Subject: Disposable protein concentrator for our centrifuge range

Hello,

Our customers concentrate dilute protein samples before analysis. We need a single-use centrifugal ultrafilter that fits in place of a 50 mL conical tube. It should hold back molecules above 30 kDa and let water and salts through. We expect to sell 300,000 a year. It is a mid-priced consumable: unit cost matters, but a lost sample costs the user far more.

It must take 15 mL in a swinging bucket at 4,000 x g (tube tip at 180 mm radius), and at least 10 mL in a 35° fixed-angle rotor at 4,500 x g (110 mm radius). Please provide at least 8 cm² of filter area, so that runs stay short. If a user forgets a spin, 100 to 350 µL must remain in either rotor. Sample must never reach the filtrate except through the filter.

Rotor, rack and block holes are 29.8 to 31 mm in diameter, with a 15 mm high cone at the bottom. Neighbouring places are 36 mm apart, and the rotor lid leaves 120 mm of height above the tip.

Users load with a serological pipette and recover the concentrate with an ordinary 200 µL tip. They want to see roughly how much concentrate and filtrate they have. All 15 mL of filtrate must collect clear of the sample vessel, and they often keep it, closed, in the same outer container. Opening should take less than two turns with gloved fingers.

Work is done on the bench and in a 4 °C cold room. Samples are in water or buffer, and some users rinse with 70% ethanol first.

Please send us a design with your view of its weak points.

Regards,
Product manager, laboratory consumables

---

**What the spin does to the parts**

I size everything at 5,000 x g, above both rotor limits, and allow for 12 mL in the fixed-angle rotor, though the insert's fill mark for it is at 10 mL.

- Pressure: with 5,000 x g at 180 mm, ω² is 272,500 s⁻². A 15 mL column reaches from 69 to 133 mm radius, so ρω²(r₂² − r₁²)/2 = 1.8 MPa, or 18 bar, at the bottom of the sample.
- Weight: 12 mL and a vessel of about 13 g at 5,000 x g give 0.025 × 49,050 = 1,230 N. 15 mL at 4,000 x g gives 1,100 N. I use 1,250 N.

**Finding 8 cm² of filter in a 27 mm bore**

1. *Two upright membranes.* A flat filter across the full 27.25 mm bore has only 5.8 cm², and protein would pile up on it. One upright membrane 17 mm wide would need to be 47 mm long. That lowers the vessel by 19 mm and leaves about 8.5 mL of filtrate room. Two membranes of 17 × 28 mm face each other across a slot and give 9.5 cm².

2. *A 3° lean.* In the bucket, the spin pulls almost along the membranes, so retained protein slides down to the pocket. The slot widens from 2.3 mm at the floor to 6.1 mm at the throat, which admits a 200 µL tip.

3. *A hanging insert.* The insert is 71.5 mm long and hangs by a flange on the tube's rim. Its tip is 44.9 mm above the tube's tip, with about 18.5 mL of room below. 15 mL of sample stands about 5 mm below the insert's mouth.

**Holding a membrane against 18 bar**

4. *Separate panels.* Drainage grooves behind the membranes cannot be moulded from inside a 2.3 mm slot. Each membrane therefore sits on its own panel, which enters a window from outside.

5. *Polycarbonate for body and panels.* It is clear and yields at about 62 MPa. Take the full 18 bar over a panel as a freely supported strip 19.2 mm wide: 1.8 × 19.2²/8 = 83 N·mm per mm. Over the 3.0 mm left behind the grooves, that is 55 MPa. Polypropylene yields at about half that. The drain channel across the panel leaves only 2.8 mm, which would reach 63 MPa as a free strip, and more where the drains pierce it. The welded edge and the lower pressure higher up reduce the real stress. Since 63 MPa is above yield, the panel must be worked out as a plate held on all four sides, drains included, and thickened if it still comes too near; a burst test must then prove it.

6. *A shear weld.* The pressure at a panel's mid-height is about 1.21 MPa. On the 593 mm² face of its boss that is about 720 N outward. A weld bead under the panel's rim would be pulled open and leave a crevice on the sample side. Instead, the boss is 0.2 mm a side larger than its window and melts into the wall. The joint is about 96 mm long and 1.5 mm deep: 720/(96 × 1.5) = 5 MPa.

7. *A PES membrane.* It is bought at 30 kDa on a nonwoven backing, 18.6 × 29.6 × 0.2 mm. Regenerated cellulose binds less protein but does not melt; PES can be heat sealed. An 0.8 mm border takes the seal. Seventeen grooves, 0.5 mm wide at 1 mm pitch, leave lands that carry the membrane.

**Stopping before the sample is dry**

8. *Raised drains.* The grooves run down to a cross gallery with two round drains near the gallery's middle. Their sill is 5.9 mm above the pocket's floor. The volume below is about 19.3 × 5.9 × 2.6 mm, less the sloping floor ends and rounded corners: some 275 µL. Flow ends there, whatever the spin time. The floor slopes in from both ends towards the pipette tip.

   At 35° the liquid's surface slopes through the drains. Ports at the gallery's ends would leave only 30 to 45 µL when the insert sits edge-on. With drains near the middle, a wedge stays: 12.4 × 18/2 × 2.9 = 324, less the corners some 310 µL. Least stays when the insert is turned about 10° from panel up. The liquid then fills 6.5 mm² of the slot's section on average: 6.5 × 19.3 = 125, less the corners some 110 µL.

**Letting air back without letting sample out**

9. *A vent on the axis.* Filtrate displaces air from the tube, which must return to the reservoir. A hole high in the reservoir wall could flood at 35°, because the liquid then reaches the rim on one side. So the air leaves through two notches under the flange, runs along a groove in the cap behind the liner, and enters through a 3 mm hole at the liner's centre. With 12 mL at 35°, the liquid meets the liner (71.5 − 60) × tan 35° = 8 mm from the axis, about 6.5 mm clear of the hole.

10. *A foam liner.* Closed-cell PE foam, 1 mm thick, is squeezed 0.3 mm onto the flange and seals it all round.

**One cap for two heights**

11. *A three-start thread.* The cap rises 8.4 mm before it lets go. At a 6 mm lead that is 1.4 turns; a single start of the same 2 mm pitch would need 4.2. With the insert out, the cap goes 1.8 mm further and seals on the bare rim, with 0.5 mm of thread to spare.

12. *An HDPE cap and a PP tube.* HDPE stretches enough to strip off its core. The tube's 1.1 mm wall has about 90 mm² of section at its narrow end, less the scale: 1,250/90 = 14 MPa, about half of PP's yield.

13. *A second cap for keeping.* The vent in the spin cap's liner stays open, so that cap cannot seal the filtrate. A second cap of the same moulding comes with each device, with an unpierced liner. It is blue, because it would shut the vent in a spin. The model shows only the red cap and its pierced liner.

**Making 300,000 a year**

- Tube: injection moulded with a gate at the tip and a long core. It needs taper inside and out, and shallow graduations.
- Insert body: injection moulded on one core. Side slides form the windows and scale, so the windows must shut off on the core.
- Panel: injection moulded between two plates. The gate is below the drains, which keeps knit lines off the lower seal land.
- Cap: injection moulded and stripped off its core, so it has a rounded thread and a ramped liner bead. Each device takes one red and one blue, 600,000 a year.
- Liner: die cut and pierced in one stroke from stock foam. The blue cap's liner is cut without the piercing.
- Membrane: bought, cut to size.

**Building it without a leak**

1. Lay each membrane in its panel and heat seal the edge.
2. Weld both panels into the body, with a mandrel in the slot. Unlike top and bottom corners keep the drains down.
3. Test each insert by air pressure decay, with its membranes wet, since dry ones let air through.
4. Drop the insert into the tube.
5. Snap the liner into the cap and screw the cap on.
6. Snap an unpierced liner into the blue cap and pack it beside the tube.

**Check against the brief**

- 15 mL at 4,000 x g: capacity met; strength to be proved by burst and spin tests.
- 10 mL at 35° and 4,500 x g: capacity met, with the fill mark at 10 mL and the loads worked out for 12 mL. Strength to be tested: I estimate 49 MPa at the corners of the chamber's root at 5,000 x g.
- Filter area: met, 9.5 cm². The lowest 3.7 mm of each membrane lies on plain plate and drains only through its backing; the other 8.3 cm² drains directly.
- 30 kDa retention: set by the membrane grade; to be tested by lot.
- 100 to 350 µL left: met in the bucket, at 275 µL. At 35° it is to be tested: I estimate 110 to 310 µL, whichever way the insert is turned, so the low end has only 10 µL to spare. The drains pierce the panel midway across its width, 5.4 mm above the boss's lower edge. It bends most higher up, so both places must be burst tested.
- No bypass: missed if a full device tips over; in a spin, to be tested. I estimate at least 0.26 MPa under the liner, against 0.08 MPa of liquid at 35°. If a full device tips over, sample covers the open vent and can run to the filtrate: a vent that holds liquid back, such as a hydrophobic patch, has to be worked out.
- Holes, spacing and height: met, at 29.3 mm below the neck, 35.4 mm and 118.6 mm, against 29.8, 36 and 120 mm. The cone is 15 mm high, like the hole's.
- 15 mL of filtrate clear of the insert: met upright and in the bucket, with room for 18.5 mL. At 35° the filtrate's surface slopes up towards the lower corner of an insert that sits edge-on. I estimate that 12 mL would cover the corner of a 73.5 mm insert by about 4 mm. The 10 mL at the fill mark stands 2,000/527 = 3.8 mm lower, and the insert is 2 mm shorter: 3.8 + 2 − 4 = 1.8 mm to spare, too little on a rough estimate to call it met. The surface must be worked out for the 71.5 mm insert at every turn, then checked in a spin. A user who fills 12 mL still wets the corner.
- Pipettes: met. The mouth is 24.6 mm wide for loading, against about 10 mm for a 10 mL pipette, and the slot is 2.3 mm wide at its floor for a 200 µL tip, about 1 mm at its end. The floor is 68.9 mm down, so a 50 mm tip takes the pipette's nose some 19 mm into the wide reservoir.
- Visible volumes: met from 250 µL to 1.5 mL on the insert and from 0.5 mL on the tube. At 35° the rest can be smaller; it then lies below the lowest mark and must be judged by eye.
- Under two turns: met, 1.4, or 1.7 when the cap sits on the bare rim. Gloved torque, estimated at 360 N·mm, is to be tested.
- Filtrate kept closed: met only with the blue cap, which isn't in the model yet. Its roof stops 0.7 mm above the bare rim, which squeezes the 1 mm liner by 1 − 0.7 = 0.3 mm, as on the flange. It adds about 3.4 g of plastic and its cost. Under the red cap the vent stays open: the device is then not airtight, must stand upright and loses a little by evaporation.
- 70% ethanol: missed at full speed, because it crazes stressed polycarbonate. Low-speed rinses are to be tested. Body and panels need a clear plastic that ethanol does not craze, such as polyphenylsulfone; it is amber and much dearer, and must be burst tested after a rinse.
- 4 °C: to be spin tested, above all the PP tube.
- Unit cost: not costed. Parts, membrane, welding, leak test and tools must be priced at 300,000 a year before release.

**A plastic that ethanol still crazes**

The model that follows still has its body and panels in polycarbonate. The new plastic's strength after a rinse, its welds and its price have to be worked out first. This holds up the release, since a crazed insert can cost a user the sample.

design.py (build123d, millimetres) builds the pieces and their assembly, and ends with product, the parts list, where each made piece names the folder of its shop programs. Its other words: bodies: what moves as one, the first standing still; joins: how the copies of a body hold; joints: a tree, each at 0 in the pose drawn; after: joints that move first; holds_by: the pair that keeps a setting, or hand, or load; lifts_off: kept on by its weight, or free to be pulled out; stops: copies that meet at the end of a range; order: each copy with the way it comes from, and how far; show: about six seconds of the product at work; stands: false if it is held, hung or bolted down; comes_out: pulls right out; tube: a soft hose that may be pinched shut; carries: the load of its use; yearly: how many are made in a year; spec: the ratings, loads, sizes and flows of such a product; turn: leaves its place by turning.

FILE: design.py
"""Centrifugal ultrafilter, 15 mL, 30 kDa PES: a twin-panel insert in a 50 mL conical tube."""
from math import cos, radians, tan

from build123d import *


# Tube: wall and cone are the standard "tube 50", for rotor, rack and block holes of 29.8 to 31
TUBE_D, TUBE_LOW_D, TUBE_WALL = 29.3, 28, 1.1
CONE_H, KNEE_R, TIP_D, TIP_H, TIP_R = 15, 2, 6.2, 0.8, 0.3
TUBE_ML, CONE_ML = [2.5 * k for k in range(2, 21)], (0.5, 1, 2)
TICK_W, TICK_DEEP, STEP_DRAFT = 0.4, 0.2, 10
LONG_TICK, SHORT_TICK, SCALE_TURN = 54, 49, -37  # degrees
TUBE_H, NECK_Z = 114.6, 104
THREAD_D, THREAD_PITCH, THREAD_STARTS = 32, 2, 3
THREAD_FROM, THREAD_TO = 104.5, 112  # it ends low enough for the cap to seal on the bare rim too

# Cap and liner
CAP_D, CAP_H, CAP_DRAFT, CROWN_R, BAND_H, BAND_R = 35.4, 15.5, 1, 2, 1.2, 0.4
FLUTES, FLUTE_W, FLUTE_DEEP = 36, 1.6, 0.3
DIMPLE_D, DIMPLE_DEEP = 6, 0.3
CAP_ROOF, LEAD_IN = 1.5, 0.5
LINER_D, LINER_T, LINER_SQUEEZE, LINER_PLAY = 31.3, 1, 0.3, 0.05
BEAD_D, BEAD_H, BEAD_CREST, BEAD_RAMP = 30.4, 1.8, 0.2, 30  # keeps the liner in the cap; its ramp strips off the core

# Insert body
INSERT_H, INSERT_TURN = 71.5, -45
FLANGE_D, FLANGE_T, EDGE_R = 29.3, 1.8, 0.3
BOWL_D, BOWL_WALL, DRAFT, SHOULDER_ANGLE, END_ANGLE, SHOULDER_R = 27, 1.2, 0.6, 20, 70, 0.5
CHAMBER_H, CHAMBER_R, ROOT_R, LEAN = 36.5, 3.5, 2, 3
CHAMBER_W, CHAMBER_T = 24.8, 6
POCKET_W, POCKET_RISE, POCKET_R = 13, 1.5, 0.9
CHAMBER_WALL, SIDE_WALL, FLOOR_WALL, THROAT_Z = 2, 2.4, 2.6, 39  # stout where the chamber hangs and bears the pressure
CHAMBER_ML, FILL_ML = [0.25 * k for k in range(1, 7)], 10  # the fill mark is for the 35 degree rotor
DASH_L, DASH_PITCH, FILL_TICK = 1, 3.4, 27

# Vent: the air that the filtrate displaces leaves by two notches under the flange, runs in a groove of the cap behind the liner,
# and enters the reservoir through the liner's centre, which stays dry however the insert is turned in a rotor
VENT_D, VENT_NOTCH_W, VENT_GROOVE_W, VENT_DEEP = 3, 1.5, 0.5, 0.4

# Panel and membrane; heights run up the leaning face from the middle of the window
WINDOW_UP = 18.6
ACTIVE_W, ACTIVE_H = 17, 28  # 2 x 17 x 28 = 9.5 cm2
HEAD_R, FOOT_R = 0.7, 2  # unlike corners: a panel enters its window only with the drains down
SEAL_W, SEAT_PLAY, WINDOW_OUT = 0.8, 0.05, 1.1  # heat seal, the membrane's seat and the window round the active area
PANEL_W, PANEL_H, PANEL_R, PANEL_T, PANEL_EDGE_R, PANEL_DRAFT = 22.8, 33, 3, 1.5, 0.6, 4
NOTCH_W, NOTCH_L, NOTCH_DEEP = 7, 1.2, 0.4
GROOVES, GROOVE_PITCH, GROOVE_W = 17, 1, 0.5
DRAINS, DRAIN_PITCH, DRAIN_D, DRAIN_AT, GALLERY_W = 2, 2.2, 1, -9.7, 1.2  # only near the middle, or the pocket empties edge-on
MEMBRANE_T, GROOVE_DEEP, GALLERY_DEEP, DRAIN_DRAFT = 0.2, 0.3, 0.5, 1
# Ultrasonic shear joint, 96 long and 1.5 deep: the boss melts into the window's wall right down to the wetted face,
# where a mandrel in the slot dams the melt and turns it back into the trap under the rim
SHEAR, WELD_LEAD_IN, TRAP_W, TRAP_DEEP = 0.2, 0.4, 1.2, 0.25

INSERT_Z = TUBE_H + FLANGE_T - INSERT_H
INSERT = Pos(0, 0, INSERT_Z) * Rot(0, 0, INSERT_TURN)
ROOF_Z = TUBE_H + FLANGE_T + LINER_T - LINER_SQUEEZE
CAP_Z = ROOF_Z + CAP_ROOF - CAP_H
BOSS_H = CHAMBER_WALL - MEMBRANE_T
BEAD_Z = CAP_H - CAP_ROOF - LINER_T - BEAD_H  # where the cap's thread ends
MEMBRANE_W, MEMBRANE_H = ACTIVE_W + 2 * SEAL_W, ACTIVE_H + 2 * SEAL_W
LEAD = THREAD_PITCH * THREAD_STARTS
CAP_OFF = 360 * (THREAD_TO - CAP_Z - LEAD_IN) / LEAD  # degrees until the thread lets go
ABOVE = (Align.CENTER, Align.CENTER, Align.MIN)
# The chamber's two leaning faces: z points out, y up the face
WINDOWS = [Rot(0, 0, turn) * Pos(0, -CHAMBER_T / 2) * Rot(90 + LEAN, 0, 0) * Pos(0, WINDOW_UP) for turn in (0, 180)]


def slope(angle):
    return tan(radians(angle))


def tube_r(z):
    """Outside radius of the tube at height z."""
    if z < CONE_H:
        return (TIP_D + (TUBE_LOW_D - TIP_D) * (z - TIP_H) / (CONE_H - TIP_H)) / 2
    return (TUBE_LOW_D + (TUBE_D - TUBE_LOW_D) * (z - CONE_H) / (NECK_Z - CONE_H)) / 2


def bowl_r(z):
    """Outside radius of the insert's reservoir at height z."""
    return BOWL_D / 2 - (INSERT_H - z) * slope(DRAFT)


def chamber_section(z):
    """Width and thickness of the chamber at height z."""
    return CHAMBER_W - 2 * (CHAMBER_H - z) * slope(DRAFT), CHAMBER_T + 2 * z * slope(LEAN)


def slot_section(z):
    """Width of the slot inside it, and the gap between the membranes."""
    w, t = chamber_section(z)
    return w - 2 * SIDE_WALL, t - 2 * CHAMBER_WALL / cos(radians(LEAN))


def level(room, ml):
    """Height at which a vessel's room holds so many millilitres."""
    low, high = 0, TUBE_H
    while high - low > 0.02:
        z = (low + high) / 2
        wet = room & Solid.make_cylinder(TUBE_D, z)
        low, high = (z, high) if not wet or wet.volume < 1000 * ml else (low, z)
    return round(z, 1)


def tube_room():
    """The inside of the tube."""
    knee = CONE_H + TUBE_WALL / 3
    with BuildPart() as room:
        with BuildSketch(Plane.XZ) as half:
            Polygon((0, TUBE_WALL), (TIP_D / 2 - TUBE_WALL, TUBE_WALL), (tube_r(knee) - TUBE_WALL, knee),
                    (tube_r(TUBE_H) - TUBE_WALL, TUBE_H), (0, TUBE_H), align=None)
            fillet(half.vertices().sort_by(Axis.X)[2:4], KNEE_R - TUBE_WALL)
        revolve(axis=Axis.Z)
    return room.part


def make_tube():
    room, rim_r, flank = tube_room(), tube_r(TUBE_H), THREAD_FROM - NECK_Z
    marks = {ml: level(room, ml) for ml in (*CONE_ML, *TUBE_ML)}
    with BuildPart() as tube:
        with BuildSketch(Plane.XZ) as half:
            Polygon((0, 0), (TIP_D / 2 - TIP_H * slope(STEP_DRAFT), 0), (TIP_D / 2, TIP_H), (TUBE_LOW_D / 2, CONE_H), (TUBE_D / 2, NECK_Z),
                    (THREAD_D / 2, THREAD_FROM), (THREAD_D / 2, THREAD_TO), (rim_r, THREAD_TO + flank), (rim_r, TUBE_H), (0, TUBE_H), align=None)
            fillet(half.vertices().sort_by_distance((TUBE_LOW_D / 2, CONE_H))[0], KNEE_R)
            fillet(half.vertices().sort_by_distance((TIP_D / 2, 0))[0], TIP_R)
            for z in (marks[ml] for ml in CONE_ML):  # three rings on the cone
                root = tube_r(z - TICK_W)
                Polygon((root, z - TICK_W), (root + 2 * TICK_W, z), (root + TICK_W * slope(STEP_DRAFT), z), align=None, mode=Mode.SUBTRACT)
        revolve(axis=Axis.Z)
        add(room, mode=Mode.SUBTRACT)
        for ml in TUBE_ML:  # the scale faces -y
            with BuildSketch(Plane.XZ.rotated((0, 0, -90 - LONG_TICK / 2))), Locations((tube_r(marks[ml]), marks[ml])):
                Rectangle(2 * TICK_DEEP, TICK_W)
            revolve(axis=Axis.Z, revolution_arc=SHORT_TICK if ml % 5 else LONG_TICK, mode=Mode.SUBTRACT)
    return tube.part


def make_cap():
    top_r, bore_r = CAP_D / 2 - CAP_H * slope(CAP_DRAFT), THREAD_D / 2
    roof, well_r, bead_r = CAP_H - CAP_ROOF, LINER_D / 2 + LINER_PLAY, BEAD_D / 2
    crest = roof - LINER_T - (well_r - bead_r) / slope(BEAD_RAMP)
    with BuildPart() as flutes:  # they rise from the band and fade out over the crown
        with BuildSketch(Plane.XY.offset(BAND_H)), PolarLocations(top_r, FLUTES):
            Rectangle(2 * CROWN_R, FLUTE_W)
        extrude(amount=CAP_H, taper=-CAP_DRAFT)
        with BuildSketch(Plane.XZ) as floor:
            Polygon((0, 0), (CAP_D / 2 - FLUTE_DEEP, 0), (top_r - FLUTE_DEEP, CAP_H + FLUTE_DEEP / 3), (0, CAP_H + FLUTE_DEEP / 3), align=None)
            fillet(floor.vertices().sort_by_distance((top_r, CAP_H))[0], CROWN_R)
        revolve(axis=Axis.Z, mode=Mode.SUBTRACT)
    with BuildPart() as cap:
        with BuildSketch(Plane.XZ) as half:
            with BuildLine():
                Polyline((DIMPLE_D / 2, CAP_H), (top_r, CAP_H), (CAP_D / 2, 0), (bore_r + LEAD_IN, 0), (bore_r, LEAD_IN), (bore_r, BEAD_Z),
                         (bead_r, crest - BEAD_CREST), (bead_r, crest), (well_r, roof - LINER_T), (well_r, roof), (0, roof), (0, CAP_H - DIMPLE_DEEP))
                TangentArc((0, CAP_H - DIMPLE_DEEP), (DIMPLE_D / 2, CAP_H), tangent=(1, 0))
            make_face()
            fillet(half.vertices().sort_by_distance((top_r, CAP_H))[0], CROWN_R)
            fillet([half.vertices().sort_by_distance(corner)[0] for corner in ((CAP_D / 2, 0), (well_r, roof))], BAND_R)
        revolve(axis=Axis.Z)
        add(flutes, mode=Mode.SUBTRACT)
        with BuildSketch(Plane.XY.offset(BEAD_Z).rotated((0, 0, 180 / FLUTES))):  # vent groove, through the bead behind a rib
            with Locations((VENT_D / 4, 0)):
                Rectangle(bore_r, VENT_GROOVE_W, align=(Align.MIN, Align.CENTER))
            Circle(bore_r, mode=Mode.INTERSECT)
        extrude(amount=roof + VENT_DEEP - BEAD_Z, taper=CAP_DRAFT, mode=Mode.SUBTRACT)
    return cap.part


def make_liner():
    """Seals on the insert's flange, and on the tube's rim when the insert is out; the vent is at its centre."""
    with BuildPart() as liner:
        Cylinder(LINER_D / 2, LINER_T, align=ABOVE)
        Hole(VENT_D / 2)
    return liner.part


def funnel(half, angle):
    """A symmetric outline from its right half, as (x, z, corner radius), which runs on up at an angle to the rim."""
    x, z, _ = half[-1]
    half = [*half, (x + (INSERT_H - z) / slope(angle), INSERT_H, 0)]
    corners = [*half, *((-x, z, r) for x, z, r in reversed(half))]
    with BuildSketch() as outline:
        Polygon(*(corner[:2] for corner in corners), align=None)
        for x, z, r in corners:
            if r:
                fillet(outline.vertices().sort_by_distance((x, z))[0], r)
    return outline.sketch


def insert_room():
    """The inside of the insert: round-bottomed dead-stop pocket, slot between the membranes, reservoir."""
    knee, (w, t) = FLOOR_WALL + POCKET_RISE, slot_section(THROAT_Z)
    front = funnel([(POCKET_W / 2, FLOOR_WALL, ROOT_R), (slot_section(knee)[0] / 2, knee, POCKET_R), (w / 2, THROAT_Z, ROOT_R)], END_ANGLE)
    side = funnel([(slot_section(FLOOR_WALL)[1] / 2, FLOOR_WALL, POCKET_R), (t / 2, THROAT_Z, ROOT_R)], SHOULDER_ANGLE)
    with BuildPart() as room:
        Cone(bowl_r(0) - BOWL_WALL, BOWL_D / 2 - BOWL_WALL, INSERT_H, align=ABOVE)
        for outline in (Plane.XZ * front, Plane.YZ * side):
            extrude(outline, BOWL_D, both=True, mode=Mode.INTERSECT)
        fillet(room.edges().filter_by(GeomType.ELLIPSE).sort_by(SortBy.LENGTH)[-2:], POCKET_R)
    return room.part


def active_outline(out):
    """The outline of the active membrane, grown by out."""
    with BuildSketch() as outline:
        Rectangle(ACTIVE_W + 2 * out, ACTIVE_H + 2 * out)
        fillet(outline.vertices().group_by(Axis.Y)[0], FOOT_R + out)
        fillet(outline.vertices().group_by(Axis.Y)[-1], HEAD_R + out)
    return outline.sketch


def insert_window():
    """The opening that takes a panel's boss, with the weld's lead-in and melt trap."""
    with BuildPart() as window:
        extrude(Pos(0, 0, -CHAMBER_WALL) * active_outline(WINDOW_OUT), CHAMBER_WALL, taper=-PANEL_DRAFT)
        extrude(Pos(0, 0, -TRAP_DEEP - WELD_LEAD_IN) * active_outline(WINDOW_OUT), WELD_LEAD_IN, taper=-45)
        extrude(active_outline(WINDOW_OUT + TRAP_W), -TRAP_DEEP, taper=STEP_DRAFT)
    return window.part


def make_insert_body():
    room, window = insert_room(), insert_window()
    (tip_w, tip_t), (w, t) = chamber_section(0), chamber_section(CHAMBER_H)
    front = funnel([(tip_w / 2, 0, CHAMBER_R), (w / 2, CHAMBER_H, ROOT_R)], END_ANGLE)
    side = funnel([(tip_t / 2, 0, 0), (t / 2, CHAMBER_H, ROOT_R)], SHOULDER_ANGLE)
    marks = {ml: level(room, ml) for ml in (*CHAMBER_ML, FILL_ML)}
    with BuildPart() as body:
        Cone(bowl_r(0), BOWL_D / 2, INSERT_H, align=ABOVE)
        for outline in (Plane.XZ * front, Plane.YZ * side):
            extrude(outline, BOWL_D, both=True, mode=Mode.INTERSECT)
        fillet(body.edges(Select.NEW), SHOULDER_R)  # round both leaning faces and their shoulders
        with Locations((0, 0, INSERT_H - FLANGE_T)):
            Cylinder(FLANGE_D / 2, FLANGE_T, align=ABOVE)
        fillet(body.edges().group_by(Axis.Z)[-1], EDGE_R)
        add([room, *(place * window for place in WINDOWS)], mode=Mode.SUBTRACT)
        with BuildSketch(Plane.XY.offset(INSERT_H - FLANGE_T)):  # opposite vent notches: one is open when the insert leans
            Rectangle(VENT_NOTCH_W, CAP_D)
            Circle(bowl_r(INSERT_H - FLANGE_T), mode=Mode.SUBTRACT)
        extrude(amount=VENT_DEEP, taper=STEP_DRAFT, mode=Mode.SUBTRACT)
        for ml in CHAMBER_ML:  # pairs of dashes on the +x side
            with Locations((chamber_section(marks[ml])[0] / 2, 0, marks[ml])), GridLocations(0, DASH_PITCH, 1, 2):
                Box(2 * TICK_DEEP, DASH_L, TICK_W, mode=Mode.SUBTRACT)
        with BuildSketch(Plane.XZ.rotated((0, 0, -FILL_TICK / 2))), Locations((bowl_r(marks[FILL_ML]), marks[FILL_ML])):
            Rectangle(2 * TICK_DEEP, TICK_W)
        revolve(axis=Axis.Z, revolution_arc=FILL_TICK, mode=Mode.SUBTRACT)
    return body.part


def make_panel():
    """The rim lands on the body at z = 0; the boss below it carries the membrane in a shallow seat."""
    face, support = Plane.XY.offset(-CHAMBER_WALL), Plane.XY.offset(-BOSS_H)
    with BuildPart() as panel:
        with BuildSketch():
            RectangleRounded(PANEL_W, PANEL_H, PANEL_R)
        extrude(amount=PANEL_T, taper=PANEL_DRAFT)
        fillet(panel.edges().group_by(Axis.Z)[-1], PANEL_EDGE_R)
        with BuildSketch(Plane.XY.offset(PANEL_T)), Locations((0, PANEL_H / 2)):
            Rectangle(NOTCH_W, 2 * NOTCH_L)
        extrude(amount=-NOTCH_DEEP, taper=PANEL_DRAFT, mode=Mode.SUBTRACT)
        # The boss is drawn as moulded, larger than its window by what the weld melts
        extrude(face * active_outline(WINDOW_OUT + SHEAR), CHAMBER_WALL, taper=-PANEL_DRAFT)
        extrude(face * active_outline(SEAL_W + SEAT_PLAY), MEMBRANE_T, mode=Mode.SUBTRACT)
        with BuildSketch(support), Locations((0, (ACTIVE_H / 2 + DRAIN_AT) / 2)), GridLocations(GROOVE_PITCH, 0, GROOVES, 1):
            Rectangle(GROOVE_W, ACTIVE_H / 2 - DRAIN_AT)
        extrude(amount=GROOVE_DEEP, taper=STEP_DRAFT, mode=Mode.SUBTRACT)
        with BuildSketch(support), Locations((0, DRAIN_AT)):  # the gallery gathers the grooves
            Rectangle(ACTIVE_W, GALLERY_W)
        extrude(amount=GALLERY_DEEP, taper=DRAIN_DRAFT, mode=Mode.SUBTRACT)
        with BuildSketch(support), Locations((0, DRAIN_AT)):  # the sill of the drains is the dead stop: 275 uL in a bucket, 110 to 310 at 35 degrees
            with GridLocations(DRAIN_PITCH, 0, DRAINS, 1):
                Circle(DRAIN_D / 2)
        extrude(amount=BOSS_H + PANEL_T, taper=DRAIN_DRAFT, mode=Mode.SUBTRACT)
    return panel.part


def make_membrane():
    """A coupon of PES on nonwoven backing, skin toward -z."""
    with BuildPart() as membrane:
        extrude(active_outline(SEAL_W), MEMBRANE_T)
    return membrane.part


if __name__ == "__main__":
    panel, membrane = make_panel(), make_membrane()
    assembly = Compound(children=[
        Rot(0, 0, SCALE_TURN) * make_tube(),  # Tube-1
        INSERT * make_insert_body(),  # Insert body-1
        *[INSERT * window * panel for window in WINDOWS],  # Panel
        *[INSERT * window * Pos(0, 0, -CHAMBER_WALL) * membrane for window in WINDOWS],  # Membrane
        Pos(0, 0, ROOF_Z - LINER_T) * make_liner(),  # Liner-1
        Pos(0, 0, CAP_Z) * make_cap(),  # Cap-1
    ])

UP = [0, 0, 1]
OUT = [list(Plane(INSERT * window).z_dir) for window in WINDOWS]
THREAD = {"d": THREAD_D, "pitch": THREAD_PITCH, "starts": THREAD_STARTS}
NECK_THREAD = {**THREAD, "male": True, "from": [0, 0, THREAD_FROM], "to": [0, 0, THREAD_TO]}
CAP_THREAD = {**THREAD, "male": False, "from": [0, 0, LEAD_IN], "to": [0, 0, BEAD_Z]}
SEATED = 360 * LINER_SQUEEZE / LEAD  # degrees over which the liner presses
LIFT, TIP_REACH = INSERT_H + 1.5, INSERT_H - FLOOR_WALL
CAP_CLEAR = 360 * ((LIFT + CAP_H) // LEAD + 1)
CAP_GRIP = [CAP_D / 2 - FLUTE_DEEP, 0, CAP_Z + CAP_H / 2]
FLANGE_GRIP = [FLANGE_D / 2, 0, TUBE_H + FLANGE_T]
MOUTH, POCKET = [0, 0, TUBE_H], [0, 0, INSERT_Z + FLOOR_WALL + POCKET_RISE / 2]
GROOVE_TOPS = [list((INSERT * window * Pos(0, ACTIVE_H / 2 - 1, GROOVE_DEEP / 2 - BOSS_H)).position) for window in WINDOWS]
RUBS = [["Liner-1", "Insert body-1"], ["Cap-1", "Tube-1"]]

product = {
    "name": "Centrifugal ultrafilter, 15 mL, 30 kDa PES",
    "yearly": 300000,
    "pieces": {
        "Tube": {"folder": "tube", "material": "PP medical", "finish": "clear", "threads": [NECK_THREAD]},
        "Insert body": {"folder": "insert_body", "material": "PC", "finish": "clear"},
        "Panel": {"folder": "panel", "material": "PC", "finish": "clear"},
        "Membrane": {"bought": f"PES ultrafiltration membrane 30 kDa, {MEMBRANE_W:g} x {MEMBRANE_H:g} x {MEMBRANE_T}", "material": "PES", "finish": "white plastic", "grams": 0.06},
        "Liner": {"folder": "liner", "material": "foam", "finish": "white plastic"},  # closed-cell PE foam
        "Cap": {"folder": "cap", "material": "HDPE", "finish": "#c42a3c plastic", "threads": [CAP_THREAD]},
    },
    "bodies": {
        "tube": ["Tube-1"],
        "insert": ["Insert body-1", "Panel-1", "Panel-2", "Membrane-1", "Membrane-2"],
        "cap": ["Cap-1", "Liner-1"],
    },
    "joins": [
        *[[f"Membrane-{k}", f"Panel-{k}", "weld"] for k in (1, 2)],  # a heat seal round the edge only
        *[[f"Panel-{k}", "Insert body-1", "weld"] for k in (1, 2)],  # ultrasonic, shear joint
        ["Liner-1", "Cap-1", "snap"],
    ],
    "joints": [
        {"name": "cap", "type": "screw", "on": "tube", "moves": "cap", "at": MOUTH, "axis": UP, "pitch": LEAD,
         "range": [0, CAP_CLEAR], "comes_out": True, "holds_by": ["Liner-1", "Insert body-1"]},
        # With the cap off, the insert turns all round, and only its weight keeps it on the tube's rim
        {"name": "insert", "type": "turn-slide", "on": "tube", "moves": "insert", "at": MOUTH, "axis": UP,
         "range": {"slide": [0, LIFT], "turn": [-180, 180]}, "comes_out": True, "lifts_off": True, "after": {"cap": CAP_CLEAR}},
    ],
    "stops": [
        {"joint": "cap", "at": 0, "between": ["Liner-1", "Insert body-1"]},
        {"joint": "insert.slide", "at": 0, "between": ["Insert body-1", "Tube-1"]},
    ],
    "order": [
        {"put": ["Tube-1"]},
        *[{"group": f"filter {k}", "steps": [{"put": [f"Panel-{k}"]}, {"put": [f"Membrane-{k}"], "from": [-v for v in OUT[k - 1]], "travel": 5}]} for k in (1, 2)],
        {"group": "insert", "steps": [{"put": ["Insert body-1"]}, *[{"put": [f"@filter {k}"], "from": OUT[k - 1], "travel": 15} for k in (1, 2)]]},
        {"put": ["@insert"], "from": UP, "travel": LIFT},
        {"group": "closure", "steps": [{"put": ["Cap-1"]}, {"put": ["Liner-1"], "from": [0, 0, -1], "travel": CAP_H}]},
        {"put": ["@closure"], "from": UP, "travel": CAP_H},
    ],
    "show": [
        {"move": {"cap": CAP_OFF}, "seconds": 1.2},
        {"move": {"cap": CAP_CLEAR}, "seconds": 0.7},
        {"move": {"insert.slide": LIFT}, "seconds": 1.2},
        {"move": {"insert.slide": 0}, "seconds": 1.2},
        {"move": {"cap": CAP_OFF}, "seconds": 0.7},
        {"move": {"cap": 0}, "seconds": 1.2},
    ],
    "stands": False,  # a rack, a rotor or a hand holds it
    # The insert and 12 mL, as if all of it felt 5,000 x g; it hangs nearer the axis, where weight and pressure come to 750 N
    "carries": [{"on": ["Insert body-1"], "newtons": 1250}],
    "spec": {
        "size": [CAP_D, CAP_D, CAP_Z + CAP_H], "grams": 27, "range_c": [0, 40],
        "rcf": 5000,  # in either rotor, filled to the 10 mL mark at 35 degrees
        "mates": [["Tube-1", "tube 50"]],
        "wetted": ["Insert body-1", "Membrane-1", "Membrane-2", "Panel-1", "Panel-2", "Tube-1", "Liner-1", "Cap-1"], "meets": ["water", "ethanol"],
        "loads": [  # 15 mL in a swinging bucket, 5,000 x g at 180 radius: the pressure at the pocket, and its push on each panel
            {"in": "Insert body-1", "bar": 18},
            *[{"on": f"Panel-{k}", "newtons": 720, "way": OUT[k - 1]} for k in (1, 2)],
        ],
        "flows": [
            {"of": "water", "in": MOUTH, "out": POCKET},
            *[{"of": "water", "in": top, "out": [0, 0, CONE_H], "bore": GROOVE_DEEP} for top in GROOVE_TOPS],
            {"of": "air", "in": [0, 0, CONE_H], "out": MOUTH},  # round the insert, under its flange and behind the liner
        ],
        "acts": [
            {"act": "screw cap open", "joint": "cap", "from": 0, "to": CAP_OFF, "grip": "Cap-1", "at": CAP_GRIP, "hold": "Tube-1", "by": RUBS,
             "curve": [[0, 360], [SEATED / 2, 160], [SEATED, 15], [CAP_OFF, 5]], "source": "worked"},
            {"act": "fill the reservoir", "mate": "serological pipette", "from": 0, "to": 20, "hold": "Tube-1", "by": ["no contact"],
             "curve": [[0, 0], [20, 0]], "source": "worked"},
            {"act": "screw cap close", "joint": "cap", "from": CAP_OFF, "to": 0, "grip": "Cap-1", "at": CAP_GRIP, "hold": "Tube-1", "by": RUBS,
             "curve": [[CAP_OFF, 5], [SEATED, 15], [SEATED / 2, 200], [0, 470]], "source": "worked"},
            {"act": "tube into hole", "mate": "tube 50 hole", "from": CAP_Z, "to": 0, "grip": "Cap-1", "at": CAP_GRIP, "by": ["weight"],
             "curve": [[CAP_Z, -0.4], [1, -0.4], [0, 0]], "source": "worked"},
            {"act": "tube from hole", "mate": "tube 50 hole", "from": 0, "to": CAP_Z, "grip": "Cap-1", "at": CAP_GRIP, "by": ["weight"],
             "curve": [[0, 0.6], [2, 0.4], [CAP_Z, 0.4]], "source": "worked"},
            {"act": "draw off the concentrate", "mate": "tip 200", "from": 0, "to": TIP_REACH, "hold": "Tube-1", "by": ["tip on the pocket's floor"],
             "curve": [[0, 0], [TIP_REACH - 0.5, 0], [TIP_REACH, 0.5]], "source": "worked"},
            {"act": "lift", "joint": "insert.slide", "from": 0, "to": LIFT, "grip": "Insert body-1", "at": FLANGE_GRIP, "hold": "Tube-1",
             "by": [["Insert body-1", "Tube-1"]], "curve": [[0, 0.14], [LIFT, 0.13]], "source": "worked"},
            {"act": "pour off the filtrate", "mate": "beaker", "from": 0, "to": 120, "grip": "Tube-1", "at": [tube_r(TUBE_H / 2), 0, TUBE_H / 2], "by": ["weight"],
             "curve": [[0, 0.25], [60, 0.25], [120, 0.1]], "source": "worked"},
            {"act": "put the insert back", "joint": "insert.slide", "from": LIFT, "to": 0, "grip": "Insert body-1", "at": FLANGE_GRIP, "hold": "Tube-1",
             "by": [["Insert body-1", "Tube-1"]], "curve": [[LIFT, -0.13], [0, -0.13]], "source": "worked"},
        ],
    },
}
